Kick-off: tracked bomb disposal robot

Police bomb squads want a tracked robot with an arm that goes to a suspect object in a person's place and lifts it, carries it off or disrupts it. We build to order, about 60 a year, one or two per squad. Tracks, wheels and batteries must therefore change with hand tools at the squad's own base.

What the work asks for:
- Pass gaps of 500 mm, such as train aisles.
- Keep up with a brisk walk, 7 km/h, and climb stairs of 40°.
- Lift 20 kg at 300 mm ahead of its tracks (the load may hang), 8 kg at 650 mm and 2 kg at 1.4 m. Beside the machine, lift 8 kg at 450 mm out from either flank, without turning the vehicle.
- Grip things up to 150 mm wide.
- Hold a load for most of an hour's call-out without draining the batteries.
- Weigh 68 kg ready to run, so that two people can lift it into a van.
- The operator works by radio, out of sight, and must see ahead, behind and into the grip.
- Work in rain, from -10 to 40 °C.

What it must take:
- Two of the squads' 12 V 18 Ah sealed lead-acid blocks, 181 x 167 x 76 mm, as a 24 V supply. Vent them to IEC 62485-2.
- Their recoil-compensated disruptor: 28 mm barrel with a 34 x 3 mm collar, 8 N s at most.

Money: it sells at about €90,000, so parts and labour must stay under €35,000. We are a machine and sheet-metal shop with two fitters. The tooling budget stretches to a few plain press moulds, and to no casting or injection tools.

---

**What the numbers ask**

I start with the loads. The arm turns about an axis 164 mm behind the front of the tracks, so the brief's lifts become 20 kg at 0.46 m, 8 kg at 0.81 m and 2 kg at 1.56 m from that axis. Sideways it is 8 kg at 0.67 m. The payload alone asks 20 x 9.81 x 0.464 = 91 Nm at the shoulder. I size the drives for more, 8 kg on the arm stretched out level: with the arm's own weight I estimate 243 Nm at the shoulder and 157 Nm at the elbow.

A complete machine looks like 78 kg. On 40° stairs it needs 78 x 9.81 x 0.64 = 490 N of pull, or 26 Nm a side at the track's 104 mm radius.

**Tracks that pull by friction**

Each side has three wheels with 204 mm rubber tyres, 285 mm apart, inside one cleated track. The end axles stand 570 mm apart, which spans the roughly 330 mm between stair edges. The middle axle sits 3 mm low, so the machine skids round more easily.

A toothed sprocket would pull positively, but it needs a toothed belt and so a costlier mould. I let the tyres grip the track instead. Tensioned to 300 N a run, a tyre wrapped half way round needs a friction coefficient of about 0.28 to pass the 245 N that stairs ask of each side. A chain also drives the middle wheel. Stainless U-guides riveted to the track straddle the tyres and keep it on.

Each side gets a 400 W flat motor on a 16:1 head: 200 rpm, 7.8 km/h, 17 Nm rated and 45 Nm peak. Stairs run above the rating, for a minute or so. Each motor stack is 168 mm long and the hull is only 262 mm wide inside, so the two can't lie end to end. They lie one behind the other, 86 mm apart, with chains of 28 and 46 links to the rear axles.

A short tail with two acetal rollers and a gas strut keeps the machine from tipping backwards at the foot of stairs.

**Reach that folds away**

A plain arm that puts 2 kg at 1.56 m needs an upper link of about 860 mm. Folded forward from the elbow, its wrist would stand some 300 mm ahead of the tracks. I use a telescopic boom: 595 mm from elbow to wrist drawn in, with 400 mm of stroke. The load then reaches about 1.7 m from the turret's axis.

The housing is 50 x 65 x 2.5 mm box tube and the slider a 35 x 2 mm round tube, both sawn from stock. Suppose 20 kg hangs from the wrist with the boom level and fully out, which the chassis would not even allow. That puts 112 Nm on the slider at its front bush, and 112,000 / 1,619 mm³ = 69 MPa. Even 10 kg more for wrist and hand makes it 104 MPa, well inside the 240 MPa at which 6061-T6 yields. A Tr12x3 screw drives the slider with 330 N. With the boom upright, 20 kg takes 196 N of that.

The work beside the machine calls for a turret, which turns 170° each way.

**Holding 243 Nm in a slim link**

The arm must stand still for most of an hour, so the joints should hold without current. Strain-wave gears would be compact, but they run backwards under load and cost too much for four joints. A worm drive holds itself. A module 1.5 worm and bronze wheel carry about 57 Nm, which suits turret and wrist directly and falls short by a factor of four at the shoulder.

A far larger wheel would swell the whole link. Instead, shoulder and elbow keep the small wheel and add a 5:1 planetary stage on each side of it. At the shoulder, two 70 W motors are geared to one worm. They give about 55 Nm at the wheel, and 55 x 5 x 0.96 = 264 Nm at the joint, which I rate at 255. The elbow, with two 60 W motors, is rated at 178 Nm. Both have spring brakes as well.

Each planet carrier is the joint's stub shaft. Four 8 mm dowels on a 40 mm circle pass its half of the torque into the yoke, 1.6 kN each, at under 40 MPa on the aluminium. The yoke's cheeks slide off these dowels for service.

The lower link is two equal halves milled from plate, closed round both gearboxes. Its waist, 84 x 55 mm outside, sees 17 MPa at 255 Nm. Strain sensors inside read that bending.

They matter because, with the arm stretched out, the chassis tips before the drives give out. The controller works out the tipping moment from these sensors, the joint encoders and an inclinometer, and stops any move at 85% of what holds the robot up. By my estimate that allows 20 kg to 0.5 m, 8 kg to 0.9 m and 2.4 kg at full reach ahead, and 8 kg to 0.75 m sideways.

**Wrist and claw**

The wrist's 43 Nm lifts 8 kg level: 8 x 9.81 x 0.311 = 24 Nm plus the hand. Above 11 kg the claw must hang.

An M6 screw pulls one nut that turns both fingers. At 3,000 N on the nut, each finger has 1,500 x 0.030 = 45 Nm, or about 200 N at its tip. The tips open to about 179 mm. The grip motor sits inside the roll sleeve behind a slip ring, so roll is endless.

**Hull, gas and cables**

The hull is laser-cut and bent 5052, 4 mm below and 5 mm at the sides, TIG welded. The two blocks lie stacked in a middle bay, strapped into one pack with a handle and a plug. With 12 cells, 8 mA/Ah and 18 Ah, IEC 62485-2 asks 28 x 0.05 x 12 x 8 x 18 / 1,000 = 2.4 cm² for each opening. The two hooded vents have 3 cm² each. Air comes in through the bay's floor, where the hood stands inside against splashes, and leaves through the lid. Bulkheads and printed PA12 chain cases keep the gas from motors and electronics.

A slip ring for every arm line would be large and costly. Three cable trunks lie as a flat coil of about three turns round the turret's axis and rise through its hollow spindle. The firing line has a screened cable and a plug of its own.

**Making 60 a year**

The cost aim and our machines point the same way: laser-cut sheet, milled and turned 6061, bought motors, bearings and worm wheels. Only tracks and tyres get moulds. Turret and wrist share one worm and wheel, and shoulder and elbow share one gear set.

The fitters weld and coat the hull, then add axle units, motors and chains, electronics and battery. They test the drives before the turret closes the front. Arm, mast and finally the tracks follow. To change a track, the squad removes the guards, the wheel nuts and their pins, slackens the front axle and slides it back, and draws the three wheels off together. A tyre comes out when five bolts open its rim.

**Check against the brief**

- 500 mm gaps: met, 442 mm over the axle ends.
- 7 km/h: met, 7.8 km/h by gearing.
- 40° stairs: the torque is there at 26 of 45 Nm. Grip of a wet track, motor heat and balance are to be tested.
- Lifts ahead and beside: drives and reach suffice, but 20 kg takes the elbow over its rating if the lower link lies right back. The controller must get a limit that bars this pose. The tipping limits are estimates, to be tested.
- 150 mm grip: missed until the tips hinge. The width is met at the tips, 179 mm. The pads' heels open only to about 135 mm, and on a 150 mm box the pads slant outwards by about 20°, so whether they hold it is to be tested. A smooth box slips out below a friction coefficient of tan 20° = 0.36, so the tips must hinge at the pads' middle, which opens to about 156 mm. The pivot, its stops and a spring that turns the tips back have to be worked out.
- Holding: shoulder and elbow hold without current, by worm and brake. Turret and wrist have only their worms, at a lead angle of 4.8°, the boom only its screw, at 5.2°, and the grip only its M6 screw, at 3.4°. These hold above friction coefficients of about 0.08, 0.09 and 0.05, to be tested greased and shaken. The claw's roll has only its gearhead, which an off-centre load may turn, so that is to be tested too; where one creeps, its motor needs a brake. The hour is to be tested.
- 68 kg: missed. I estimate 78 kg. Without the 10.8 kg battery pack it is about 67 kg, but the pack comes out only with the arm raised and the lid unscrewed. That is 39 kg a head, so each machine is to come with a pair of bought folding ramps for the van; whether 78 kg then passes is for the buyer to say, who hasn't answered yet.
- Views: met ahead and behind, with a front camera, a rear one and a zoom camera on the mast. A camera on the hand looks into the grip, but with the claw rolled upright the upper finger covers part of its view, so that is to be tested.
- Rain and temperature: seals, gaskets and sealant close the housings, but the battery bay has open hooded vents. To be tested.
- Batteries and venting: the blocks fit, and each vent has 3 cm² against 2.4. The standard wants opposite walls or 2 m between, which two vents in the lid, 227 mm apart, would miss, so the inlet is in the bay's floor and the outlet in the lid. The exchange of air is to be tested.
- Disruptor: the clamp fits barrel and collar. 8 N s moves 78 kg at 0.1 m/s; firing is to be tested.
- Tracks, wheels and batteries with hand tools: met for tracks and wheels. The arm must first swing up off the battery lid, so a flat pack has to be charged in place before it can come out, and a dead one stays shut in: missed, until a fused outside socket, which cuts the dead pack off, lets a second one raise the arm. How it cuts the pack off, and where socket, fuse and leads find room, has to be worked out.
- Cost: not costed. Parts and labour have to be summed against the €35,000, and the hours must show whether two fitters manage 60 a year. Worms instead of strain-wave gears, stock tube, shared gear sets and only press moulds serve it.

A smooth 20 kg object needs a friction coefficient of 0.36 even at the pads' heels, so heavy things should be taken by a handle. Dropped, a bomb can go off, so the pads must get rubber faces, let in flush to keep the 156 mm opening; in their middle these need 0.42, to be tested wet. Until then a sure hold on smooth things is missed: how the rubber is held on the hinged tips has to be worked out with them. A weak spot I accept: the dowelled joints have about 0.1° of play.

**Open points**

Not yet in the model that follows:
- Hinged claw tips with their rubber, outside socket, folding ramps, the elbow's limit: these hold up its release. So do the costing and the buyer's answer on 78 kg.

design.py (build123d, millimetres) builds the pieces and their assembly, and ends with product, the parts list, where each made piece names the folder of its shop programs. Part 1 of 6:

FILE: design.py
"""Tracked bomb disposal robot: six wheels in two tracks, turret, two-link arm, telescopic boom, wrist, claw and camera mast."""
import functools
import math
from collections import defaultdict

from build123d import *


LIFT, DIP, REACH_OUT, CLAW_OPEN, CAMERA_DIP = 43.5, 33, 205, 17, 25

# Hull
HULL_X, HULL_Y, FLOOR, HULL_TOP, CHINE = 355, 136, 50, 210, 50
SIDE_T, BELLY_T, RIM_T, LID_T, REAR_LID_T, DECK_T = 5, 4, 8, 3, 5, 6
GASKET_T, GASKET_GAP, LIMITER_D = 1.5, 1, 9  # the lids seat on washers in the foam, and so squeeze it by a third
INNER_Y, INNER_X, FLOOR_TOP, RIM_Z = HULL_Y - SIDE_T, HULL_X - BELLY_T, FLOOR + BELLY_T, HULL_TOP - RIM_T
LID_Z = HULL_TOP + GASKET_GAP
REAR_TOP, DECK_TOP = LID_Z + REAR_LID_T, LID_Z + DECK_T
BULKHEAD_X, SEAM_X, HATCH_Y = 85.5, 99, 112
HATCHES = [(-338, -112), (-BULKHEAD_X, BULKHEAD_X), (112, 338)]
LID_SCREW_Y, LID_SCREW_X, SEAM_SCREW = 121, 345, 6.5
REAR_LID_SCREWS = [(x, s * LID_SCREW_Y) for x in (-300, -205, -110) for s in (1, -1)] + [(-LID_SCREW_X, 35), (-LID_SCREW_X, -35), (-SEAM_X - SEAM_SCREW, 0)]
BATTERY_LID_SCREWS = [(x, s * LID_SCREW_Y) for x in (-70, 70) for s in (1, -1)] + [(s * (SEAM_X - SEAM_SCREW), 0) for s in (1, -1)]
DECK_SCREWS = [(x, s * LID_SCREW_Y) for x in (115, 222, 330) for s in (1, -1)] + [(LID_SCREW_X, 70), (LID_SCREW_X, -70), (SEAM_X + SEAM_SCREW, 0)]
RIM_SCREWS = REAR_LID_SCREWS + BATTERY_LID_SCREWS + DECK_SCREWS
RAIL_Z, RAIL_T, RAIL_SCREWS = 191, 5, [(x, 197) for x in (-195, -100, 100, 195)]
REAR_EYES, FRONT_EYES = [(s * 92, z) for s in (1, -1) for z in (165, 118)], [(92, 118), (-92, 118)]
FRONT_CAMERA, FRONT_LAMPS = (0, 165), [(70, 172), (-70, 172)]
HANDLE, HANDLE_Y, BUMPER = (-395, 245), 60, (-365, 231)
HANDLE_SCREW_Z, TAIL_SCREW_Z = (168, 192), (118, 150)

# Running gear
AXLE_PITCH, AXLE_Z, MIDDLE_DROP, TRACK_Y = 285, 120, 3, 176
CHAIN_PITCH, ROLLER_D, CHAIN_W, SPROCKET_TEETH, TOOTH_W = 9.525, 6.35, 13.5, 16, 5.3  # ISO 606 06B-1
CHAIN_SLACK = 0.15  # off the centre distance, as the chains are set
AXLE_SPAN = 30 * CHAIN_PITCH - CHAIN_SLACK
AXLES = {"rear": (-AXLE_PITCH, AXLE_Z), "middle": (AXLE_SPAN - AXLE_PITCH, AXLE_Z - MIDDLE_DROP), "front": (AXLE_PITCH, AXLE_Z)}
TAKE_UP = {"motor": 2.5, "middle": 3, "front": 6}  # each way in slots: motor and middle axle set the chains, the front axle the track
TYRE_D, TYRE_W, RIM_D, LIP_D, WHEEL_BOLTS, WHEEL_PCD = 204, 56, 148, 158, 5, 106
TYRE_STRETCH = 4  # the tyre is moulded so much under its rim, and clamped between the lips
WEB_T, TYRE_CELLS, TRACK_END = 3, 24, AXLE_PITCH - 1  # drawn up to 300 N a run, the track squeezes the end tyres
BELT_T, BELT_W, CLEATS, CLEAT_H, CLEAT_ROOT, CLEAT_TOP = 4, 56, 32, 14, 27, 14
CARCASS_T, CARCASS_W, CARCASS_COVER = 1.2, 53, 1.4
GUIDE_T, GUIDE_W, GUIDE_LEG, GUIDE_PLAY, RIVET_Y = 1.5, 22, 46, 0.5, 13
AXLE_D, FLANGE_Y, SPACER_L = 20, 121, 13
FLANGE_D, FLANGE_BOLTS, STUD_L, DRAW_SCREW_Z = 96, [(x, z) for x in (-9, 9) for z in (-33, 33)], 25, 4.2
FLANGE_RING, RING_GROOVE = (86, 2), (3.2, 1.5)  # an O-ring that slides with the flange, and encloses the slots at either end of the take-up
DRAW_SCREWS = [(s * (FLANGE_Y + DRAW_SCREW_Z), AXLE_Z) for s in (1, -1)]
SPROCKET_L, AXLE_RELIEF, AXLE_PIN_Z = {"motor": 18, "rear": 26, "middle": 20, "front": 0}, (70.8, 74.3), 96.5
MOTOR_CHAIN_Y = FLANGE_Y - SPROCKET_L["rear"] + TOOTH_W / 2
AXLE_CHAIN_Y = MOTOR_CHAIN_Y + CHAIN_W + 1.5  # the chains are riveted endless, with no clip
SPROCKET_R = CHAIN_PITCH / 2 / math.sin(math.pi / SPROCKET_TEETH)
TRACK_MOTOR_STACK, MOTOR_DROP = [(72, 80), (90, 44), (72, 44)], 7  # diameter and length of gearhead, flat motor, and brake with encoder
MOTOR_Z = AXLE_Z - MOTOR_DROP
MOTOR_SPAN = {side: math.sqrt((links * CHAIN_PITCH - CHAIN_SLACK) ** 2 - MOTOR_DROP ** 2) for side, links in (("left", 6), ("right", 15))}
MOUNT_Y, MOUNT_T, MOUNT_SCREW_X, TRACK_MOTOR_PCD, TRAY_Z = 79, 10, 20, 60, 160
CHAIN_WINDOW, CASE_Y, CASE_R, CASE_T, CASE_EAR_T = (98, 84, 152), 97, 48.5, 1.5, 3  # inner edge, sill and top of the rear bulkhead's windows
CASE_SCREWS = [(-77, 76), (-77, 160), (58, 117)]
SIDES = {"left": 1, "right": -1}
MOUNT_SCREWS = [(MOTOR_SPAN[side] - AXLE_PITCH + dx, s * (MOUNT_Y + MOUNT_T / 2)) for side, s in SIDES.items() for dx in (-MOUNT_SCREW_X, MOUNT_SCREW_X)]
TIE_X, TIE_SIDE_SCREWS, TIE_TRAY_SCREWS = -158, [(-8, 170), (8, 170)], [(-11, 103), (11, 103)]
TIE_SCREWS = [(TIE_X + x, s * y) for x, y in TIE_TRAY_SCREWS for s in (1, -1)]
GUARD_X, GUARD_Z, GUARD_REACH = (-AXLE_PITCH / 2, AXLE_PITCH / 2), 121, 63
GUARD_FOOT_SCREWS, GUARD_SCREWS = [(x, z) for x in (-10, 10) for z in (-10, 10)], [(0, -31), (0, -43)]

# Tail
TAIL_PIVOT, STRUT_TOP, STRUT_FOOT, TAIL_AXLE = (-372, 85), (-375, 175), (-520, 48), (-575, 30)
TAIL_GAP, TAIL_T, TAIL_AXLE_L, TAIL_ROLLER_D, TAIL_RISE = 12.4, 6, 64, 52, 31
STRUT_L = math.dist(STRUT_TOP, STRUT_FOOT)
STRUT_FORK, BUMP_STOP_L = STRUT_L - 24, 8  # the tail's rise ends on a bump stop under the fork, before the piston bottoms

# Electrics
BATTERY = (167, 181, 76)
BATTERY_Z, BATTERY_ROOM, BATTERY_SEATS, BATTERY_PAD_T = FLOOR_TOP + 1.5, BATTERY[1] / 2 + 2, (-48, 48), 9  # takes blocks of 183 x 77
POST_X, POST_Y, POST_DROP = BATTERY[0] / 2 - 12, 76, 11
PACK_MIDDLE = BATTERY_Z + BATTERY[2]
POST_LEVELS = (PACK_MIDDLE - POST_DROP, PACK_MIDDLE + POST_DROP)
PACK_SOCKET, PACK_PLUG_END, PACK_PLUG_AT, PACK_SOCKET_SCREWS = (-35, 10), 42, (-103.5, 184.5), [(-25, 180), (0, 180)]
BOARD_T, STANDOFF_H, HATCH_STANDOFF_H = 1.6, 12, 8
BAY_AT, BAY, BAY_R, BAY_FRAME_T, BAY_SCREWS = (195, 0), (200, 230), 8, 6, [(x, y) for x in (-88, 0, 88) for y in (-104, 0, 104)]
PAN_POSTS, PAN_POST_H, PAN_T = [(x, y) for x in (-26, 72) for y in (-104, 104)], 25, 1.5  # the pan under the turret's cable coil
PAN_Z = FLOOR_TOP + BAY_FRAME_T + PAN_POST_H
COIL_BEND, COIL_R, COIL_TURNS, COIL_H, COIL_CLAMP_SCREWS = 23.5, 84, 3.125, 18, [(-6, -9), (6, -9)]
COIL_ARM_R, FENCE_POSTS, FENCE_D = 18.5, 6, 2 * COIL_R + 12
ARM_BOARD, ARM_BOARDS = (170, 80), [(0, 52), (0, -52)]  # on the belly's hatch
ARM_BOARD_HOLES = [(x, y) for x in (-80, 0, 80) for y in (-35, 35)]
BRIDGE_Y, BRIDGE_SPAN, THERMAL_PAD_W, THERMAL_PAD_T = -19, (-63, 77), 20, 6  # the pad leads the motor bridges' heat into the hatch, and is squeezed to 5
BRIDGE_STRIP = (*BRIDGE_SPAN, BRIDGE_Y - THERMAL_PAD_W / 2, BRIDGE_Y + THERMAL_PAD_W / 2)
CONTROL_BOARD, CONTROL_AT = (120, 90), (-272, 52)
CONTROL_HOLES = [(x, y) for x in (-55, 55) for y in (-40, 40)]
ARM_SOCKETS = {"supply": (-76, 0, 90), "bus": (-58, 33, 0), "sensors": (40, 33, 0), "more sensors": (64, 33, 0),
               **{f"motor {k + 1}": (x, -33, 0) for k, x in enumerate((-52, -26, 16, 41, 66))}}
CONTROL_SOCKETS = {  # x, y, turn
    "supply": (-42, -38, 0), "main switch": (-29, -38, 0), "charge": (-16, -38, 180), "contactor": (-3, -38, 0), "stop": (9, -38, 0), "status": (23, -38, 0),
    "intercom": (39, -38, 0), "front camera": (50, -27, 90), "claw camera": (50, -14, 90), "bus": (50, -1, 90), "mast head": (50, 20, 90), "microphone": (24, 36, 0), "lamps": (8, 36, 0),
    "arming key": (-2, 36, 0), "firing unit": (-16, 36, 0), "pan": (-36, 36, 0), "inclinometer": (-48, 22, 90), "rear camera": (-48, -7, 90), "radio": (-48, -23, 90),
    "reset": (38, 36, 0)}
TERMINAL_AT, TERMINAL, HARNESS_HOLES = (0, 96), (22, 96, 24), [(116, 183), (-116, 183)]
TERMINAL_FACE = BULKHEAD_X + 4 + TERMINAL[2]
HARNESS_WAYS = {  # diameter, and place in the left seal of each bulkhead
    "left arm": (6, -3.3, -4.2), "right arm": (6, 3.3, -4.2), "firing": (4, 0, 6.3), "bus": (3, -6.8, 1), "claw camera": (3, -3.6, 3), "front camera": (3, 0, 1.5),
    "left lamp": (3, 3.6, 3), "right lamp": (3, 6.8, 1)}
MAINS_WAYS = {"plus": (8, 0, 4.5), "minus": (8, 0, -4.5), "branch": (3, 6, 0)}  # likewise, in the rear bulkhead's right seal
BAY_INLET, BAY_OUTLET, VENT_M, VENT_BORE, REAR_BREATHER, FRONT_BREATHER = (55, 112.5), (-62, -95), 25, 20, (-135, 66), (125, -85)  # inlet in the floor, outlet in the lid
TRAY_UNITS = {  # place on the tray, size, above (1) or below (-1)
    "Contactor": ((-305, -46), (50, 50, 56), -1), "Firing unit": ((-305, 50), (26, 56, 26), -1), "Inclinometer": ((-279, 16), (20, 34, 14), -1),
    "Fuse holder": ((-165, 81), (20, 30, 20), 1), "Arm fuses": ((-166, 34), (26, 56, 20), 1),
    "Track driver": ((-222, -52), (70, 90, 26), 1), "Radio": ((-305, -46), (54, 84, 18), 1)}

# Deck fittings
PANEL_AT, PANEL, PANEL_WINDOW = (-240, -10), (84, 120, 26), (60, 96, 8)
PANEL_SCREWS = [(x, y) for x in (-37, 37) for y in (-55, 55)]
PANEL_LAMPS, MAIN_SWITCH, RESET_BUTTON, CHARGE_SOCKET = [(18, 2), (18, 34)], (-14, -24), (2, 11), (-19, 11)
STOP_BUTTON, ARMING_KEY = (-18, 16), (-20, 11)  # the stop stands highest on the panel, midway between the tracks
INTERCOM_AT, INTERCOM, REST_AT, ANTENNA_AT = (55, -38), (74, 56, 40), (-50, 0), (-333, -106)
INTERCOM_PLUG, INTERCOM_PLUG_L, REST_H = (-16, 16), 16, 39
ANTENNA_POST_H, ANTENNA_SCREWS = 98, [(0, 9), (0, -9)]
DECK_PLUGS = [(-248, 88), (-222, 72), (-320, 45), (-303, -78), (-135, -66)]  # microphone, mast head, rear camera, antenna, intercom

# Worm drive: wheel axis z, worm along x, motor toward +x
MODULE, WHEEL_TEETH, WORM_PD, CENTRES, FACE_W, HUB_W = 1.5, 40, 17.8, 39, 14, 24
LEAD_ANGLE = math.degrees(math.asin(MODULE / WORM_PD))
LEAD = math.pi * MODULE / math.cos(math.radians(LEAD_ANGLE))
WORM_L, WORM_BACKLASH, WORM_SEAT = 26, 0.15, 10.009  # the seats are pressed into two 7000 bearings
WORM_TAIL, LINK_WORM_TAIL, FLAT_L, SHIM_T = 37.5, 47.5, 9, 0.3  # the shim is chosen to leave the bearings no end play
BOX_R, BOX_Z, BOX_END, CAP_X, CAP_Y, WHEEL_ROOM, PLATE_T = 39, 24, 48, -33, 24.5, 65, 4
BOX_SCREWS, BOX_DOWEL = [(-33, 18), (41, -14), (41, 17)], (41, 1.5)
CAP_SCREWS, PLATE_SCREWS = [(CENTRES, 18), (CENTRES, -18)], [(CENTRES + 10.5, 18.5), (CENTRES - 10.5, -18.5)]
MOTOR_D, MOTOR_PCD, MOTOR_PILOT = 32, 26, 16
ENCODER_SCREWS = [(28, 0), (-28, 0)]
SHAFT_D, SQUARE = 25, 18

# Shoulder and elbow: two motors turn one worm, and its wheel a planetary stage of module 1 on each side
WORM_PINION_TEETH, TWIN_BOX_Z, TWIN_HUB_W, GREASE_PLUG = 18, 33, 16, (19, 0)
TWIN_MOTORS = [(CENTRES, s * WORM_PINION_TEETH) for s in (1, -1)]
TWIN_SCREWS, TWIN_DOWELS = [(-33, 27), (41, -14), (41, 17), (14, 50)], [BOX_DOWEL, (CAP_X, CENTRES)]
TWIN_PLATE_SCREWS = [(9.5, 25), (9.5, -25), (22, 0)]
PLANETS, SUN_TEETH, PLANET_TEETH, PLANET_W, PLANET_PIN, SUN_SQUARE = 4, 16, 24, 13, 8, 10
RING_TEETH, ORBIT_D = SUN_TEETH + 2 * PLANET_TEETH, SUN_TEETH + PLANET_TEETH
STAGE_RATIO = 1 + RING_TEETH / SUN_TEETH
STAGE_D, SUN_PLATE_Z, STAGE_Z, CARRIER_Z, CARRIER_D, CARRIER_W = 72, 11, 17, 31, 55, 9  # the carrier runs in a 6811 bearing
PLANET_Z, STAGE_BACKLASH = (STAGE_Z + CARRIER_Z - PLANET_W) / 2, 0.06
CARRIER_PILOT, DRIVE_PIN, DRIVE_PIN_L, DRIVE_PIN_OUT = 16, 8, 16, 6.5  # four dowels, pressed into each carrier, take its torque to the yoke or upper link
DRIVE_PIN_HOLE, DRIVE_PIN_ZONE = 8.04, 0.02  # these slide onto the dowels, and come off for service; both sets of holes lie within a zone of this diameter
PLANET_BORE = 11.02  # leaves a K 8 x 11 x 13 needle cage its running play on an m6 dowel
PLANET_GEAR, WORM_PINION = (PLANET_TEETH, PLANET_BORE, PLANET_W, 0.4), (WORM_PINION_TEETH, 6, 8, 0.4)  # teeth, bore, width, hub

# Turret and yoke
TURRET_X, TURRET_BOX_Z, TURRET_BOX_TURN, TURRET_PCD = 240, 156, 157, 130
RING_Z = LID_Z - 13  # crossed roller ring RB5013
RING_NIP, RING_PCD = 0.04, 92  # a shim is chosen to stand its outer ring so much proud, and screws close round it draw the deck down on it
TABLE_Z, TABLE_T, TABLE_D, TABLE_Y = 219, 12, 168, 55
SPINDLE_PCD, SPINDLE_DOWEL = 40, (-22, 0)
SPINDLE_BORE, SPINDLE_TAIL_D, SPINDLE_TAIL = 15, 22, (99, 111)  # its tail carries the coil's arm
TRUNKS = {"power": (7.5, 0, 3.4), "signal": (6.5, 0, -3.7), "firing": (4, 4.8, -0.7)}  # diameter, and place in the spindle
SHOULDER_Z, CHEEK_R, CHEEK_IN, CHEEK_WALL, CHEEK_OUT = 297, 36, 43, 56, 85
CHEEK_SCREWS, CHEEK_DOWELS = ([(x, TABLE_Z + TABLE_T / 2 - SHOULDER_Z) for x in row] for row in ((-14, 0, 14), (-28, 28)))
COVER_SCREWS = [(-30.5, -58), (30.5, -58), (-30.5, 0), (30.5, 0), (0, 30.5)]

# Lower link
LINK_L, LINK_Y, WAIST, LINK_WALL, WORM_SLANT, FRONT_SLANT, BACK_SLANT, BACK_AT = 390, 42, 27.5, 3, 16, 5, 13, 56.5
GLAND_U, GLAND_Z, SPLITTER, DRAIN_SCREW = 85, 24, (LINK_L / 2, -10.5), (LINK_L / 2, 24)
FIRING_PLUG, GAUGE, GAUGE_Z, GAUGE_SCREWS = (66, 9), (56, 16, 12), 10, [(-20, 0), (20, 0)]

# Upper link and boom: x along the boom from the elbow
UPPER_T, NAME_L, NAME_W, NAME_SLANT = 10, 86, 30, 10
NAME_SCREW_X, ACCESSORY_SCREWS = (22, 92), [(30, 30), (118, 28), (122, 11), (38, -20), (-28, -14)]
TOOL_PIVOT, SADDLE_SCREWS, FOOT_SCREWS = (187, 18), [(168, 20), (206, 20)], [(373, -8), (400, -8)]
TOOL_CLAMP_X, TOOL_BORE, TOOL_BRACKET_T, TOOL_FOOT = 250, (-45, 20), 16, (48, 46, 10)  # the barrel passes outside the pivot bolt's head
BARREL_D, BARREL_COLLAR, TOOL_SLIT, WING_SCREW_Y = 28, (34, 3), 2, -67
TOOL_CLAMP_SCREWS, TOOL_FACE_SCREWS = [(x, TOOL_BORE[1] + z) for x in (-17, 17) for z in (-15, 15)], [(-40, TOOL_BORE[1] + z) for z in (-18.5, 18.5)]
BOOM_REAR, BOOM_FRONT, NOSE_X, NOSE_END, NOSE_LOW = -206, 394, 400, 430, 22
BOOM_LOW, BOOM_TOP, BOOM_Y, BOOM_WALL = 79, 144, 25, 2.5
TUBE_SHIM, GUIDE_STRIP_T, PAD_PLAY = 0.5, 2, 0.15  # shims and guide strip are chosen up to 0.4 thicker or thinner, to suit each tube's raw bore
SPIGOT_Y = BOOM_Y - BOOM_WALL - TUBE_SHIM
SLIDER_Z, SLIDER_D, SLIDER_WALL, STROKE, WRIST_X, SOCKET_X = 122, 35, 2, 400, 595, 55
SCREW_Z, IDLER_Z, BOOM_MOTOR_Z, PINION_TEETH, IDLER_TEETH, SPUR_BACKLASH = 93, 73, 53, 18, 22, 0.12
THRUST_X, JOURNAL_END = (370, 388.2), 422  # the screw's two thrust bearings, one on each side of the gear plate's wall
CARRIAGE_X, CARRIAGE_L, PAD_L, STRIKER_T, NUT_L, BUSH_L = -160, 16, 9, 3, 24, 25
SLIDER_L = WRIST_X - SOCKET_X - CARRIAGE_X
CARRIAGE_PINS, SOCKET_BOLTS, NUT_SCREWS = (10, 26), (70, 86), [(13, SCREW_Z), (-13, SCREW_Z)]
STOP_PINS = [(CARRIAGE_X - CARRIAGE_L - PAD_L - STRIKER_T - 2, 101.7), (CARRIAGE_X + NUT_L + STRIKER_T + STROKE + 2, 101.7)]
LIMITS = [(STOP_PINS[0][0] - 2.5, 92), (STOP_PINS[1][0] + 2.5, 92)]
END_CAP_SCREWS, SPIGOT_SCREW, LIMIT_HOLE = [(-201.5, 136), (-201.5, 86)], (382, 92), (307, 10)
NOSE_SCREWS, NOSE_FOOT_SCREWS, NOSE_TUB_SCREW = [(410, 42), (410, 84), (422, 84), (410, 100), (422, 100), (410, 138)], [(375, 12), (410, 12)], (375, 45)
GEAR_PLATE_SCREWS = [(y, z) for y in (-18, 18) for z in (30, 73)]
STRAPS, STRAP_SCREW_Z, TUB_X, PLUG_Z = (180, 325), 69, 284, 50
ANCHOR_X, ANCHOR_SCREWS, TUB_PLUG = 338, [(12, 15), (12, -15)], (310, 42)
TUB_BREATHER = (350, 0)  # passes the air that the slider displaces

# Wrist, in the worm drive's coordinates
WRIST_R, WRIST_TOP, SOCKET_END, SOCKET_Y, HOOD_END, LID_STEP = 37, 58, 100, 20, 163, 14
WRIST_LID_SCREWS, HOOD_SCREWS = [(-31.5, 18), (40, -14), (40, 17)], [(x, z) for x in (60, 94) for z in (-20.5, 20.5)]
SOCKET_SCREWS = [(x, y) for x in (60, 95) for y in (-8, 8)]
CARRIER_SCREWS, PLUG_SCREWS, HOOD_HOLE_X = [(x, z) for x in (141, 156) for z in (-18, 18)], [(190, 0), (260, 0)], 148

# Hand and claw: x along the roll axis from the pitch axis
HAND_REAR, HAND_FRONT, HAND_Y, HAND_LOW, HAND_TOP, ARM_Y = 73, 163, 37, -28, 38, 31
TONGUE, ARM_SCREWS, HAND_SCREWS = (-18, 6), [(x, -6) for x in (107, 123, 139)], [(27, -22), (-27, -22), (0, 32)]
ROLL_TEETH, ROLL_PINION_TEETH, ROLL_GEAR_X, ROLL_BEARINGS = 48, 20, (155, 162), (105, 147)
ROLL_SPACER_L = ROLL_BEARINGS[1] - ROLL_BEARINGS[0] - 7
ROLL_OFFSET = (ROLL_TEETH + ROLL_PINION_TEETH) / 2 * math.sqrt(0.5)
ROLL_MOTOR, ROLL_MOTOR_X, GRIP_MOTOR_X, SMALL_PCD, ROLL_SQUARE = (ROLL_OFFSET, ROLL_OFFSET), 151, 159, 16, 5
ROLL_MOTOR_L, GRIP_MOTOR_L, BACK_POCKET = 80, 84, 2.5  # gearhead 43 and 35, motor 35 and 47, built-in encoder 2
CLAW_CAMERA, CAMERA_LEAD_Z = (117, -20), 26  # on top of the hand, outside the sweep of the claw's base
HAND_GLAND_X, SLEEVE_END, CLAW_PCD, CLAW_FACE, SLIP_RING_SCREWS = 94, 170, 30, 178, [(18.5, 0), (-18.5, 0)]
SLEEVE_TAIL, SLEEVE_TAIL_D, SLIP_RING_L = 80, 25, 14
GRIP_WALL, GRIP_STOP, GRIP_PIN, GRIP_TIP, DRIVE_TONGUE, GRIP_MOTOR_SCREWS = 162.5, 206.5, 212.5, 215.5, (3, 3.5), 4
GRIP_NUT_L, GRIP_THREAD = 15, GRIP_TIP - CLAW_FACE
KNUCKLE, CRANK, KNUCKLE_Z, KNUCKLE_T, FINGER_T, CLAW_RANGE, TIP_X = (191, 38), (-4, -30), 10, 4, 6, 23, 222
FINGER_SCREWS, FINGER_END = [(38, 35), (54, 28)], 164.5
FINGER_HOLE = 6.05  # reamed for two shoulder screws, which carry the grip from the finger to its knuckle plates in double shear
TIP_DOWELS, TIP_SCREWS = ([(139 + 7 * k, -11 - 4 * k) for k in row] for row in ((0, 3), (1, 2)))
TIP_SLOT = (4.02, 5)  # the finger's rear dowel hole is drawn out along the row, so that the two pieces' pitches need not agree

# Mast
MAST_AT, FOOT_TOP, MAST_TUBE, INNER_TUBE, TILT_Z = (-308, 88), 355, (255, 515), (400, 570), 697
MAST_SCREWS = [(x, y) for x in (-13, 13) for y in (-13, 13)]
KNOB_Z, BRACKET_Z, BRACKET_REACH, PAN_TOP = 320, (360, 462), 60, 600
COLLAR_LUG, COLLAR_SCREWS, COLLAR_GAP, COLLAR_SLIT, MAST_FOOT_SCREWS = 10, [(-29.5, 12), (-29.5, -15)], (-5, 3), 2, [(-8, 238), (8, 238)]
MAST_RISE, DOG_Z, DOG_GROOVE = 85, 527, 1.2  # a dog screw in a closed groove keeps the inner tube in, and from turning
HEAD_PLUG, HEAD_DUCT = (14, 613), (7.5, 617)
HEAD_SCREWS, TILT_MOTOR_SCREWS, HORN_SCREWS = [(-12, 607), (12, 607), (0, 716)], [(0, -16), (0, -44)], [(5, 0), (-5, 0)]
CAMERA_LID_SCREWS, MODULE_SCREWS = [(x, z) for x in (-57.5, 43.5) for z in (-22.5, 22.5)], [(-35, 0), (15, 0)]
PAN_SEAT = 32.03  # the bearing comes pressed on the head, and slides in on retaining compound
CAMERA_PLUG_TURN = 30  # from straight down toward the rear, which keeps its lead's loop wide when the camera looks up
CAMERA_BOSS = 11  # stands the lid's connector off the camera, for its contacts and leads

SEAT, DRIVEN = 0.01, 0.02  # what a bearing's seat and a dowel's hole are under size
PITCH = {2: 0.4, 3: 0.5, 4: 0.7, 5: 0.8, 6: 1, 8: 1.25, 12: 1.5, 16: 2}
CLEARANCE = {2: 2.4, 3: 3.4, 4: 4.5, 5: 5.5, 6: 6.6, 8: 9, 16: 17}
AXES = {"X": Vector(1, 0, 0), "Y": Vector(0, 1, 0), "Z": Vector(0, 0, 1)}
CUT, KEEP, CENTRE = Mode.SUBTRACT, Mode.INTERSECT, [(0, 0)]
DOWN = (Align.CENTER, Align.CENTER, Align.MAX)


# ---------------------------------------------------------------- points and features
def turn(point, angle):
    """A point, with its corner radius if it has one, turned about the origin."""
    c, s = math.cos(math.radians(angle)), math.sin(math.radians(angle))
    return (point[0] * c - point[1] * s, point[0] * s + point[1] * c, *point[2:])


def shifted(points, by):
    return [(p[0] + by[0], p[1] + by[1], *p[2:]) for p in points]


def circle_of(count, pcd, first=0):
    return [turn((pcd / 2, 0), first + 360 * k / count) for k in range(count)]


def rect(x0, x1, y0, y1, r=0):
    return [(x0, y0, r), (x1, y0, r), (x1, y1, r), (x0, y1, r)]


def centred(length, width, r=0):
    return rect(-length / 2, length / 2, -width / 2, width / 2, r)


def slot(a, b, width):
    angle, r = math.degrees(math.atan2(b[1] - a[1], b[0] - a[0])), width / 2
    return shifted([turn(p, angle) for p in rect(-r, math.dist(a, b) + r, -r, r, r)], a)


def direction(way):
    return AXES[way[1]] * (1 if way[0] == "+" else -1)


def spots(way, level, points=CENTRE):
    """Places on a face that looks along way; points are in the two other axes."""
    k = "XYZ".index(way[1])
    return [Plane((*p[:k], level, *p[k:2]), x_dir=AXES["Y" if k == 0 else "X"], z_dir=direction(way)).location for p in points]


def both_sides(level, points):
    return spots("+Y", level, points) + spots("-Y", -level, points)


def work_plane(axis, level):
    return {"X": Plane.YZ.offset(level), "Y": Plane.XZ.offset(-level), "Z": Plane.XY.offset(level)}[axis]


def outline(corners, plane=Plane.XY, bevel=False):
    """A sketch through corners (x, y) or (x, y, radius); with bevel the third number is a chamfer."""
    points, runs = [Vector(*c[:2]) for c in corners], []
    for k, corner in enumerate(corners):
        here, size = points[k], corner[2] if len(corner) > 2 else 0
        back, on = (points[k - 1] - here).normalized(), (points[(k + 1) % len(points)] - here).normalized()
        half = math.radians(back.get_angle(on)) / 2
        leg = size if bevel or not size else size / math.tan(half)
        crown = here + (back + on).normalized() * (size / math.sin(half) - size) if size and not bevel else None
        runs.append((here + back * leg, crown, here + on * leg))
    with BuildSketch(plane) as sketch:
        with BuildLine():
            for k, (start, crown, end) in enumerate(runs):
                if (runs[k - 1][2] - start).length > 1e-6:
                    Line(runs[k - 1][2], start)
                if crown is not None:
                    ThreePointArc(start, crown, end)
                elif (end - start).length > 1e-6:
                    Line(start, end)
        make_face()
    return sketch.sketch


def pad(corners, lo, hi, axis="Z", mode=Mode.ADD):
    extrude(outline(corners, work_plane(axis, lo)), amount=hi - lo, dir=AXES[axis], mode=mode)


def rod(d, lo, hi, points=CENTRE, axis="Z", mode=Mode.ADD):
    with Locations(*spots("+" + axis, hi, points)):
        Cylinder(d / 2, hi - lo, align=DOWN, mode=mode)


def turned(profile, mode=Mode.ADD):
    """Revolves (diameter, z) or (diameter, z, chamfer) about z."""
    revolve(outline([(p[0] / 2, *p[1:]) for p in profile], Plane.XZ, bevel=True), Axis.Z, mode=mode)


def drilled(places, d, depth, lead_in=0):
    with Locations(*places):
        Cylinder(d / 2, depth, align=DOWN, mode=CUT)
        if lead_in:
            Cone(d / 2, d / 2 + lead_in, lead_in, align=DOWN, mode=CUT)


def tapped(places, m, depth):
    """A blind thread, with its tap drill two pitches deeper."""
    drilled(places, m, depth)
    drilled(places, m - PITCH[m], depth + 2 * PITCH[m])


def cleared(places, m, depth):
    drilled(places, CLEARANCE[m], depth)


def countersunk(places, m, depth):
    drilled(places, CLEARANCE[m], depth, (2.24 * m - CLEARANCE[m]) / 2)  # ISO 10642 head


def counterbored(places, m, depth, head):
    cleared(places, m, depth)
    drilled(places, 1.5 * m + 2, head)


def slotted(points, width, play, lo, hi, axis="Z"):
    """Holes that are drawn out by play each way along x."""
    for x, y in points:
        pad(slot((x - play, y), (x + play, y), width), lo, hi, axis, CUT)


def squared(flats, d, lo, hi):
    """Four flats on a shaft along z."""
    for quarter in range(4):
        pad([turn(c, 90 * quarter) for c in rect(flats / 2, d, -d, d)], lo, hi, mode=CUT)


def keyseat(shaft, width, depth, lo, hi):
    """DIN 6885 A seat on the +x side of a shaft along z."""
    pad(slot((0, lo + width / 2), (0, hi - width / 2), width), shaft / 2 - depth, shaft / 2, "X", CUT)


def outer_edges(part, way):
    return part.faces().sort_by(Axis((0, 0, 0), direction(way)))[-1].outer_wire().edges()


def gear_sketch(teeth, backlash, plane, addendum=1, dedendum=1.25):
    """Involute teeth, module 1, 20 degrees, the first on +x."""
    pitch, pressure = teeth / 2, math.radians(20)
    base, root, tip = pitch * math.cos(pressure), pitch - dedendum, pitch + addendum
    foot = max(base, root)

    def flank(r, side, k):
        roll = math.acos(base / max(r, base))
        half = math.pi / 2 / teeth - backlash / 2 / pitch + math.tan(pressure) - pressure - math.tan(roll) + roll
        return turn((r, 0), 360 * k / teeth + side * math.degrees(half))

    with BuildSketch(plane) as sketch:
        with BuildLine():
            edges = []
            for k in range(teeth):
                for side in (-1, 1):
                    edges.append(Edge.make_three_point_arc(*(flank(r, side, k) for r in (foot, (foot + tip) / 2, tip))))
                    if foot > root:
                        edges.append(Edge.make_line(flank(root, side, k), flank(foot, side, k)))
                edges += [Edge.make_line(flank(tip, -1, k), flank(tip, 1, k)), Edge.make_line(flank(root, 1, k), flank(root, -1, k + 1))]
            add(edges)
        make_face()
    return sketch.sketch


def channel(half, low, high, t, r):
    """Section of a sheet bent to a U: half is the inner half width, low the outside of its back."""
    s = 1 if high > low else -1
    return [(-half - t, high), (-half - t, low, r + t), (half + t, low, r + t), (half + t, high),
            (half, high), (half, low + s * t, r), (-half, low + s * t, r), (-half, high)]


def ring(bore, d, length, edge=0):
    with BuildPart() as p:
        turned([(bore, 0, edge), (d, 0, edge), (d, length, edge), (bore, length, edge)])
    return p.part


def unit_screws(size):
    """The two fixing holes in the base of a boxed electrical unit."""
    return [(0, size[1] / 2 - 8), (0, 8 - size[1] / 2)]


# ---------------------------------------------------------------- hull
def hull_line(inset, top, r):
    x, z, cut = HULL_X - inset, FLOOR + inset, CHINE - inset * (2 - math.sqrt(2))
    return [(-x, top), (-x, z + cut, r), (cut - x, z, r), (x - cut, z, r), (x, z + cut, r), (x, top)]


def make_belly():
    with BuildPart() as p:
        pad(hull_line(0, RIM_Z, 6 + BELLY_T) + hull_line(BELLY_T, RIM_Z, 6)[::-1], -INNER_Y, INNER_Y, "Y")
        slotted(MOUNT_SCREWS, CLEARANCE[5], TAKE_UP["motor"], FLOOR, FLOOR_TOP)
        cleared(spots("+X", HULL_X, DRAW_SCREWS), 5, BELLY_T)
        pad(shifted(centred(*BAY, BAY_R), BAY_AT), FLOOR, FLOOR_TOP, mode=CUT)
        drilled(spots("-Z", FLOOR, [BAY_INLET]), VENT_M + 0.5, BELLY_T)
        cleared(spots("-X", -HULL_X, REAR_EYES) + spots("+X", HULL_X, FRONT_EYES), 8, BELLY_T)
        cleared(spots("-X", -HULL_X, [(s * (HANDLE_Y + 5), z) for s in (1, -1) for z in HANDLE_SCREW_Z]), 5, BELLY_T)
        cleared(spots("-X", -HULL_X, [(0, z) for z in TAIL_SCREW_Z]), 6, BELLY_T)
        drilled(spots("+X", HULL_X, [FRONT_CAMERA, *FRONT_LAMPS]), 12.5, BELLY_T)
    return p.part


def bay_plate(margin, thickness, hole):
    with BuildPart() as p:
        pad(centred(BAY[0] + 2 * margin, BAY[1] + 2 * margin, BAY_R + margin), -thickness, 0)
        for at in ARM_BOARDS:
            pad(shifted(centred(ARM_BOARD[0] + 4, ARM_BOARD[1] + 4, 3), at), -thickness, 0, mode=CUT)
        drilled(spots("+Z", 0, BAY_SCREWS), hole, thickness)
    return p.part


def make_hatch_frame():
    with BuildPart() as p:
        add(bay_plate(4, BAY_FRAME_T, 4))
        drilled(spots("+Z", 0, PAN_POSTS), 4, BAY_FRAME_T)
    return p.part


COIL_AT = (TURRET_X - BAY_AT[0], 0)
COIL_CLAMP_AT, FENCE = (COIL_AT[0], -COIL_R), shifted(circle_of(FENCE_POSTS, FENCE_D, -90)[1:], COIL_AT)


def make_cable_pan():
    with BuildPart() as p:
        pad(rect(-40, 132, -110, 110, 6), 0, PAN_T)
        cleared(spots("+Z", PAN_T, PAN_POSTS), 4, PAN_T)
        cleared(spots("+Z", PAN_T, shifted(COIL_CLAMP_SCREWS, COIL_CLAMP_AT)), 3, PAN_T)
        drilled(spots("+Z", PAN_T, FENCE), 4.2, PAN_T)  # for clinched posts
    return p.part


def make_coil_clamp():  # pinches the coil's outer end down on the pan
    with BuildPart() as p:
        pad([(-14, 0), (7, 0), (7, COIL_H + 4, 3), (-14, COIL_H + 4, 3)], -10, 10, "X")
        pad(rect(-4, 4, -8, COIL_H - 0.2, 4), -10, 10, "X", CUT)
        tapped(spots("-Z", 0, COIL_CLAMP_SCREWS), 3, 12)
    return p.part


def make_hatch_gasket():
    return bay_plate(-0.5, GASKET_T, LIMITER_D)


def make_belly_hatch():  # carries the arm's driver boards
    with BuildPart() as p:
        pad(centred(BAY[0] - 1, BAY[1] - 1, BAY_R - 0.5), 0, LID_T)
        countersunk(spots("-Z", 0, BAY_SCREWS), 4, LID_T)
        drilled(spots("-Z", 0, [h for at in ARM_BOARDS for h in shifted(ARM_BOARD_HOLES, at)]), 4.2, LID_T)
    return p.part


def make_hull_side():
    with BuildPart() as p:
        pad(hull_line(0, HULL_TOP, 6 + BELLY_T), -SIDE_T / 2, SIDE_T / 2, "Y")
        face = functools.partial(spots, "+Y", SIDE_T / 2)
        drilled(face([AXLES["rear"]]), 52.3, SIDE_T)
        cleared(face(shifted(FLANGE_BOLTS, AXLES["rear"])), 6, SIDE_T)
        for name in ("middle", "front"):
            slotted([AXLES[name]], 52.3, TAKE_UP[name], -SIDE_T, SIDE_T, "Y")
            slotted(shifted(FLANGE_BOLTS, AXLES[name]), CLEARANCE[6], TAKE_UP[name], -SIDE_T, SIDE_T, "Y")
        cleared(face(PACK_SOCKET_SCREWS), 5, SIDE_T)  # battery socket on the right, harness clip on the left
        drilled(face(RAIL_SCREWS + CASE_SCREWS + [h for x in GUARD_X for h in shifted(GUARD_FOOT_SCREWS, (x, GUARD_Z))]), 4, SIDE_T)
        cleared(face(shifted(TIE_SIDE_SCREWS, (TIE_X, 0))), 5, SIDE_T)
    return p.part


TERMINAL_SCREWS = shifted([hole[::-1] for hole in unit_screws(TERMINAL)], TERMINAL_AT)


def make_bulkhead():  # behind the batteries
    with BuildPart() as p:
        edge, sill, top = CHAIN_WINDOW
        pad(rect(-INNER_Y, INNER_Y, FLOOR_TOP, RIM_Z), -2, 2, "X")
        for s in (1, -1):
            pad(rect(s * edge, s * 150, sill, top, 4), -2, 2, "X", CUT)
        rod(22, -2, 2, HARNESS_HOLES, "X", CUT)
    return p.part


def make_front_bulkhead():
    with BuildPart() as p:
        pad(rect(-INNER_Y, INNER_Y, FLOOR_TOP, RIM_Z), -2, 2, "X")
        rod(22, -2, 2, HARNESS_HOLES[:1], "X", CUT)
        countersunk(spots("-X", -2, TERMINAL_SCREWS), 4, 4)
    return p.part


def make_left_chain_case():  # shuts the middle axle and its chain's window off from the batteries' gas
    with BuildPart() as p:
        _, sill, top = CHAIN_WINDOW
        for x, z in CASE_SCREWS:
            pad(slot((x, z), (min(x, 0), AXLES["middle"][1]), 12), INNER_Y - CASE_EAR_T, INNER_Y, "Y")
        for wall, mode in ((CASE_T, Mode.ADD), (0, CUT)):
            pad(rect(-BULKHEAD_X, 0, sill - wall, top + wall), CASE_Y - wall, INNER_Y, "Y", mode)
            rod(2 * (CASE_R + wall), CASE_Y - wall, INNER_Y, [AXLES["middle"]], "Y", mode)
        cleared(spots("+Y", INNER_Y, CASE_SCREWS), 4, CASE_EAR_T)
    return p.part


def make_right_chain_case():
    with BuildPart() as p:
        mirror(make_left_chain_case(), Plane.XZ)
    return p.part


def deck_frame(half_width, thickness, hole):
    with BuildPart() as p:
        pad(centred(2 * HULL_X, 2 * half_width), 0, thickness)
        for x0, x1 in HATCHES:
            pad(rect(x0, x1, -HATCH_Y, HATCH_Y, 5), 0, thickness, mode=CUT)
        drilled(spots("+Z", thickness, RIM_SCREWS), hole, thickness)
    return p.part


def make_hull_rim():
    return deck_frame(INNER_Y, RIM_T, 5)


def make_lid_gasket():
    return deck_frame(HULL_Y, GASKET_T, LIMITER_D)


def make_rear_lid():
    with BuildPart() as p:
        pad(rect(-HULL_X, -SEAM_X - 0.5, -HULL_Y, HULL_Y, 3), 0, REAR_LID_T)
        pad(shifted(centred(*PANEL_WINDOW), PANEL_AT), 0, REAR_LID_T, mode=CUT)
        cleared(spots("+Z", REAR_LID_T, REAR_LID_SCREWS + shifted(MAST_SCREWS, MAST_AT)), 5, REAR_LID_T)
        countersunk(spots("-Z", 0, shifted(ANTENNA_SCREWS, ANTENNA_AT)), 4, REAR_LID_T)
        drilled(spots("+Z", REAR_LID_T, shifted(PANEL_SCREWS, PANEL_AT)), 4, REAR_LID_T)
        drilled(spots("+Z", REAR_LID_T, [REAR_BREATHER]), 12, REAR_LID_T)  # M12 x 1.5
        drilled(spots("+Z", REAR_LID_T, DECK_PLUGS), 12.5, REAR_LID_T)
        drilled(spots("+Z", REAR_LID_T, [MAST_AT]), 9, REAR_LID_T)
    return p.part


def battery_lid_blank():
    with BuildPart() as p:
        pad(centred(2 * SEAM_X - 1, 2 * HULL_Y, 3), 0, DECK_T)
    return p.part


def make_battery_lid():
    with BuildPart() as p:
        roof = DECK_T - LID_T
        add(battery_lid_blank())
        pad(centred(2 * BULKHEAD_X, 2 * HATCH_Y + 2, 8.5), 0, roof, mode=CUT)  # room for the pads
        cleared(spots("+Z", DECK_T, BATTERY_LID_SCREWS), 5, DECK_T)
        countersunk(spots("-Z", roof, [REST_AT, *shifted(unit_screws(INTERCOM), INTERCOM_AT)]), 4, LID_T)
        drilled(spots("+Z", DECK_T, [BAY_OUTLET]), VENT_M + 0.5, LID_T)
    return p.part


HOUSING_SCREWS, RING_SCREWS = (shifted(circle_of(8, pcd, TURRET_BOX_TURN), (TURRET_X, 0)) for pcd in (TURRET_PCD, RING_PCD))


def make_turret_deck():
    with BuildPart() as p:
        pad(rect(SEAM_X + 0.5, HULL_X, -HULL_Y, HULL_Y, 3), 0, DECK_T)
        drilled(spots("+Z", DECK_T, [(TURRET_X, 0)]), 72, DECK_T, 0.5)
        cleared(spots("+Z", DECK_T, DECK_SCREWS), 5, DECK_T)
        countersunk(spots("+Z", DECK_T, HOUSING_SCREWS), 6, DECK_T)
        countersunk(spots("+Z", DECK_T, RING_SCREWS), 5, DECK_T)
        drilled(spots("+Z", DECK_T, [FRONT_BREATHER]), 12, DECK_T)  # M12 x 1.5
    return p.part


def make_side_rail():
    with BuildPart() as p:
        pad(rect(-215, 215, 0, 24, 2), 0, 7, "Y")
        for z in (6, 18):
            pad(rect(-216, 216, z - 4.2, z + 4.2), RAIL_T, 7, "Y", CUT)
        cleared(spots("+Y", RAIL_T, shifted(RAIL_SCREWS, (0, -RAIL_Z))), 4, RAIL_T)
    return p.part


def make_guard_bracket():
    with BuildPart() as p:
        pad([(0, 16), (6, 16), (GUARD_REACH, -25), (GUARD_REACH, -49), (GUARD_REACH - 14, -49), (8, -16, 8), (0, -16)], -5, 5, "X")
        pad([(11, 5, 3.5), (58, -39, 3.5), (11, -12, 3.5)], -5, 5, "X", CUT)
        pad(centred(30, 32), 0, 5, "Y")
        cleared(spots("+Y", 5, GUARD_FOOT_SCREWS), 4, 5)
        tapped(spots("+Y", GUARD_REACH, GUARD_SCREWS), 4, 8.5)
    return p.part


def make_guard():
    with BuildPart() as p:
        pad([(-31, -24, 2), (31, -24, 2), (40, -51, 100), (60, -74, 2), (-60, -74, 2), (-40, -51, 100)], 0, 3, "Y")
        countersunk(spots("+Y", 3, GUARD_SCREWS), 4, 3)
    return p.part


def make_handle_arm():
    with BuildPart() as p:
        x, z = HANDLE
        pad([(-HULL_X, 158), (-HULL_X, 241, 6), (x + 16, 241, 6), (x + 11, z + 13, 11), (x - 15, z + 13, 11), (x - 3, 190, 30), (-372, 158, 6)], -5, 5, "Y")
        cleared(spots("+Y", 5, [HANDLE]), 8, 10)
        drilled(spots("+Y", 5, [BUMPER]), 6, 10)
        tapped(spots("+X", -HULL_X, [(0, z) for z in HANDLE_SCREW_Z]), 5, 14)
    return p.part


def make_handle():
    with BuildPart() as p:
        turned([(0, -HANDLE_Y), (25, -HANDLE_Y, 1), (25, HANDLE_Y, 1), (0, HANDLE_Y)])
        tapped(spots("+Z", HANDLE_Y) + spots("-Z", -HANDLE_Y), 8, 18)
    return p.part


def make_bumper():
    with BuildPart() as p:
        turned([(CLEARANCE[6], 0), (36, 0, 2), (36, 46, 2), (19, 46), (19, 39.4), (CLEARANCE[6], 39.4)])
    return p.part


# ---------------------------------------------------------------- running gear; z runs outward from the housing's inner face
def axle_housing_blank():
    with BuildPart() as p:
        flange, seat = INNER_Y - FLANGE_Y, 42 - SEAT
        turned([(seat, 0, 0.5), (FLANGE_D, 0, 0.5), (FLANGE_D, flange, 0.5), (52, flange), (52, 45, 1), (seat, 45, 0.5),
                (seat, 12 + SPACER_L), (37, 12 + SPACER_L), (37, 12), (seat, 12)])  # seats of two 6004 bearings
    return p.part


def make_axle_housing():
    with BuildPart() as p:
        flange, (width, depth) = INNER_Y - FLANGE_Y, RING_GROOVE
        add(axle_housing_blank())
        turned(rect(FLANGE_RING[0], FLANGE_RING[0] + 2 * width, flange - depth, flange), CUT)
        drilled(spots("-Z", 0, FLANGE_BOLTS), 6, flange)
        tapped(spots("+X", FLANGE_D / 2, [(0, DRAW_SCREW_Z)]), 5, 20)  # for the front axle's draw screw
    return p.part


def axle(hub):
    """hub is the length of its sprocket. The relief of the M14 thread lies under the wheel's washer."""
    with BuildPart() as p:
        shoulder, relief = AXLE_RELIEF
        turned([(0, -hub - 3), (27, -hub - 3, 0.5), (27, -hub), (AXLE_D, -hub), (AXLE_D, shoulder, 0.8), (11, shoulder), (11, relief),
                (14, relief + 1.5), (14, AXLE_PIN_Z + 3.5, 1.2), (0, AXLE_PIN_Z + 3.5)])
        if hub:
            keyseat(AXLE_D, 6, 3.5, 2 - hub, -2)
        keyseat(AXLE_D, 6, 3.5, 52, 68)
        rod(3, -7, 7, [(0, AXLE_PIN_Z)], "X", CUT)
    return p.part


def make_axle():
    return axle(SPROCKET_L["rear"])


def make_middle_axle():
    return axle(SPROCKET_L["middle"])


def make_idler_axle():
    return axle(SPROCKET_L["front"])


def make_axle_spacer():
    return ring(AXLE_D + 0.1, 25, SPACER_L, 0.3)


def rim_profile(web):
    """Tyre seat and lip, from the wheel's middle plane outward and back to the web."""
    return [(RIM_D, 0), (RIM_D, 21), (LIP_D, 21), (LIP_D, 25, 1), (RIM_D - 2, 25, 0.5), (RIM_D - 2, 22), (RIM_D - 8, 22, 0.5), (RIM_D - 8, web)]

def make_wheel():
    with BuildPart() as p:
        bore = AXLE_D + 0.04
        turned([(bore, -5, 0.5), (36, -5, 0.5), (36, -2), (88, -2, 0.5), (88, 0), *rim_profile(15), (50, 15), (50, 20), (36.6, 20), (36.6, 16.5), (bore, 16.5, 0.5)])
        with BuildSketch(Plane.XY.offset(WEB_T)) as pockets:
            Circle(RIM_D / 2 - 5)
            Circle(26, mode=CUT)
            with PolarLocations(RIM_D / 4, WHEEL_BOLTS, 180):
                Rectangle(RIM_D / 2, 5, mode=CUT)
            fillet(pockets.vertices(), 5.5)
        extrude(amount=15 - WEB_T, mode=CUT)
        cleared(spots("+Z", WEB_T, circle_of(WHEEL_BOLTS, WHEEL_PCD)), 6, WEB_T)
        pad(rect(0, 12.8, -3, 3), -5, 20, mode=CUT)  # DIN 6885 keyway
    return p.part


def make_rim_ring():
    with BuildPart() as p:
        turned([(88.1, 0, 0.5), *rim_profile(WEB_T), (88.1, WEB_T, 0.5)])
        cleared(spots("-Z", 0, circle_of(WHEEL_BOLTS, WHEEL_PCD)), 6, WEB_T)
    return p.part


def tyre_cells():  # open toward the hull
    with BuildPart() as cell:
        loft([outline(centred(14, 17, 4), Plane.XY.offset(-TYRE_W / 2)), outline(centred(12.4, 15.4, 3.2), Plane.XY.offset(TYRE_W / 2 - 7))], ruled=True)
    with BuildPart() as p:
        with PolarLocations(88, TYRE_CELLS):
            add(cell.part)
    return p.part


def make_tyre():
    with BuildPart() as p:
        r, w, bead, lip = TYRE_D / 2, TYRE_W / 2, (RIM_D - TYRE_STRETCH) / 2, (LIP_D - TYRE_STRETCH) / 2
        half = [(bead, 21.5), (lip, 21.5), (lip, w, 1), (r, w, 6), (r, RIVET_Y + 5), (r - 3.5, RIVET_Y + 3), (r - 3.5, RIVET_Y - 3), (r, RIVET_Y - 5)]
        revolve(outline(half + [(c[0], -c[1], *c[2:]) for c in half[::-1]], Plane.XZ), Axis.Z)  # the rivet heads run in the two grooves
        turned([(172, w), (175, w - 1), (181, w - 1), (184, w)], CUT)  # step in the side wall
        add(tyre_cells(), mode=CUT)
    return p.part


def on_belt(step):
    """Point and heading on the belt's outside, so many cleats on from the middle of the lower run."""
    r = TYRE_D / 2 + BELT_T
    half = 2 * TRACK_END + math.pi * r
    lap, run = divmod(step * 2 * half / CLEATS + TRACK_END, half)
    angle = math.degrees(max(run - 2 * TRACK_END, 0) / r)
    point = shifted([turn((0, -r), angle)], (min(run, 2 * TRACK_END) - TRACK_END, 0))[0]
    return turn(point, 180 * lap), angle + 180 * lap


def track_blank():
    with BuildPart() as p:
        ends, w = ((-TRACK_END, 0), (TRACK_END, 0)), BELT_W / 2
        cleat = [(-CLEAT_ROOT / 2 - 1, 2), (-CLEAT_TOP / 2, -CLEAT_H, 3), (CLEAT_TOP / 2, -CLEAT_H, 3), (CLEAT_ROOT / 2 + 1, 2)]
        pad(slot(*ends, TYRE_D + 2 * BELT_T), -w, w, "Y")
        for point, angle in map(on_belt, range(CLEATS)):
            pad(shifted([turn(c, angle) for c in cleat], point), -w, w, "Y")
        pad(slot(*ends, TYRE_D), -w, w, "Y", CUT)
    return p.part


def carcass_blank():
    with BuildPart() as p:
        ends, inside = ((-TRACK_END, 0), (TRACK_END, 0)), TYRE_D + 2 * CARCASS_COVER
        pad(slot(*ends, inside + 2 * CARCASS_T), -BELT_W / 2, CARCASS_W - BELT_W / 2, "Y")
        pad(slot(*ends, inside), -BELT_W, BELT_W, "Y", CUT)
    return p.part


def pierced_for_rivets(band):
    with BuildPart() as p:
        add(band)
        drilled([at * hole for at in GUIDE_PLACES for hole in spots("+Z", 0, RIVETS)], 4.1, BELT_T + 1)
    return p.part


def make_track():  # moulded round its carcass; the lower run bows under the middle wheel
    with BuildPart() as p:
        add(track_blank())
        add(carcass_blank(), mode=CUT)
    return pierced_for_rivets(p.part)


RIVETS = [(0, RIVET_Y), (0, -RIVET_Y)]
GUIDE_PLACES = [Pos(x, 0, z) * Rot(0, 180 - angle, 0) for (x, z), angle in (on_belt(k + 0.5) for k in range(0, CLEATS, 2))]


def make_track_guide():
    with BuildPart() as p:
        w = GUIDE_W / 2
        pad(channel(TYRE_W / 2 + GUIDE_PLAY, GUIDE_T, -GUIDE_LEG, GUIDE_T, GUIDE_T), -w, w, "X")
        pad([(-w, 5), (-w, -GUIDE_LEG, 8), (w, -GUIDE_LEG, 8), (w, 5)], -BELT_W, BELT_W, "Y", KEEP)
        pad(slot((0, -14), (0, 10 - GUIDE_LEG), 8), -BELT_W, BELT_W, "Y", CUT)
        drilled(spots("+Z", GUIDE_T, RIVETS), 4.2, GUIDE_T)
    return p.part


def make_motor_mount():
    with BuildPart() as p:
        low, top, feet = FLOOR_TOP - MOTOR_Z, TRAY_Z - MOTOR_Z, [(x, MOUNT_T / 2) for x in (-MOUNT_SCREW_X, MOUNT_SCREW_X)]
        pad(rect(-36, 36, low, top, 2), 0, MOUNT_T, "Y")
        drilled(spots("-Y", 0), 40.1, MOUNT_T, 0.5)
        countersunk(spots("+Y", MOUNT_T, circle_of(4, TRACK_MOTOR_PCD, 45)), 6, MOUNT_T)
        tapped(spots("-Z", low, feet) + spots("+Z", top, feet), 5, 11.5)
    return p.part


# ---------------------------------------------------------------- tail
def make_tail_bracket():
    with BuildPart() as p:
        pad([(-HULL_X, 185), (-385, 185, 9), (-385, 166, 9), (-373, 150, 20), (-373, 112, 20), (-384, 95, 10), (-384, 73, 11), (-360, 73, 11), (-HULL_X, 104)], -6, 6, "Y")
        drilled(spots("+Y", 6, [TAIL_PIVOT, STRUT_TOP]), 6.1, 12)
        tapped(spots("+X", -HULL_X, [(0, z) for z in TAIL_SCREW_Z]), 6, 12)
    return p.part


def make_tail_plate():
    with BuildPart() as p:
        x, z = TAIL_AXLE
        pad([(-360, 104, 10), (-440, 62, 120), (-520, 59, 60), (x - 14, z + 12, 13), (x - 12, z - 18, 13), (-520, 35, 60), (-360, 38, 12)], -TAIL_T / 2, TAIL_T / 2, "Y")
        drilled(spots("+Y", TAIL_T / 2, [TAIL_PIVOT, STRUT_FOOT]), 6.1, TAIL_T)
        drilled(spots("+Y", TAIL_T / 2, [TAIL_AXLE]), 16, TAIL_T)
        drilled(spots("+Y", TAIL_T / 2, [(-390 - 21 * k, 48) for k in range(6)]), 9, TAIL_T)
    return p.part


def make_tail_axle():
    with BuildPart() as p:
        end = TAIL_AXLE_L / 2
        turned([(0, -end), (16.04, -end, 0.8), (16.04, end, 0.8), (0, end)])  # pressed into both plates
        tapped(spots("+Z", end) + spots("-Z", -end), 6, 13)
    return p.part


def make_tail_roller():
    with BuildPart() as p:
        turned([(8.1, 0, 0.5), (TAIL_ROLLER_D, 0, 3), (TAIL_ROLLER_D, 19, 3), (32, 19), (30, 15.8), (8.1, 15.8, 0.5)])
    return p.part


# ---------------------------------------------------------------- electrics and deck fittings
def make_battery_tray():
    with BuildPart() as p:
        pad(channel(BATTERY_ROOM, 0, 20, 1.5, 1.5), -20, 20, "X")
    return p.part


def make_battery_pad():
    with BuildPart() as p:
        pad(centred(50, 120, 5), -BATTERY_PAD_T, 0)
    return p.part
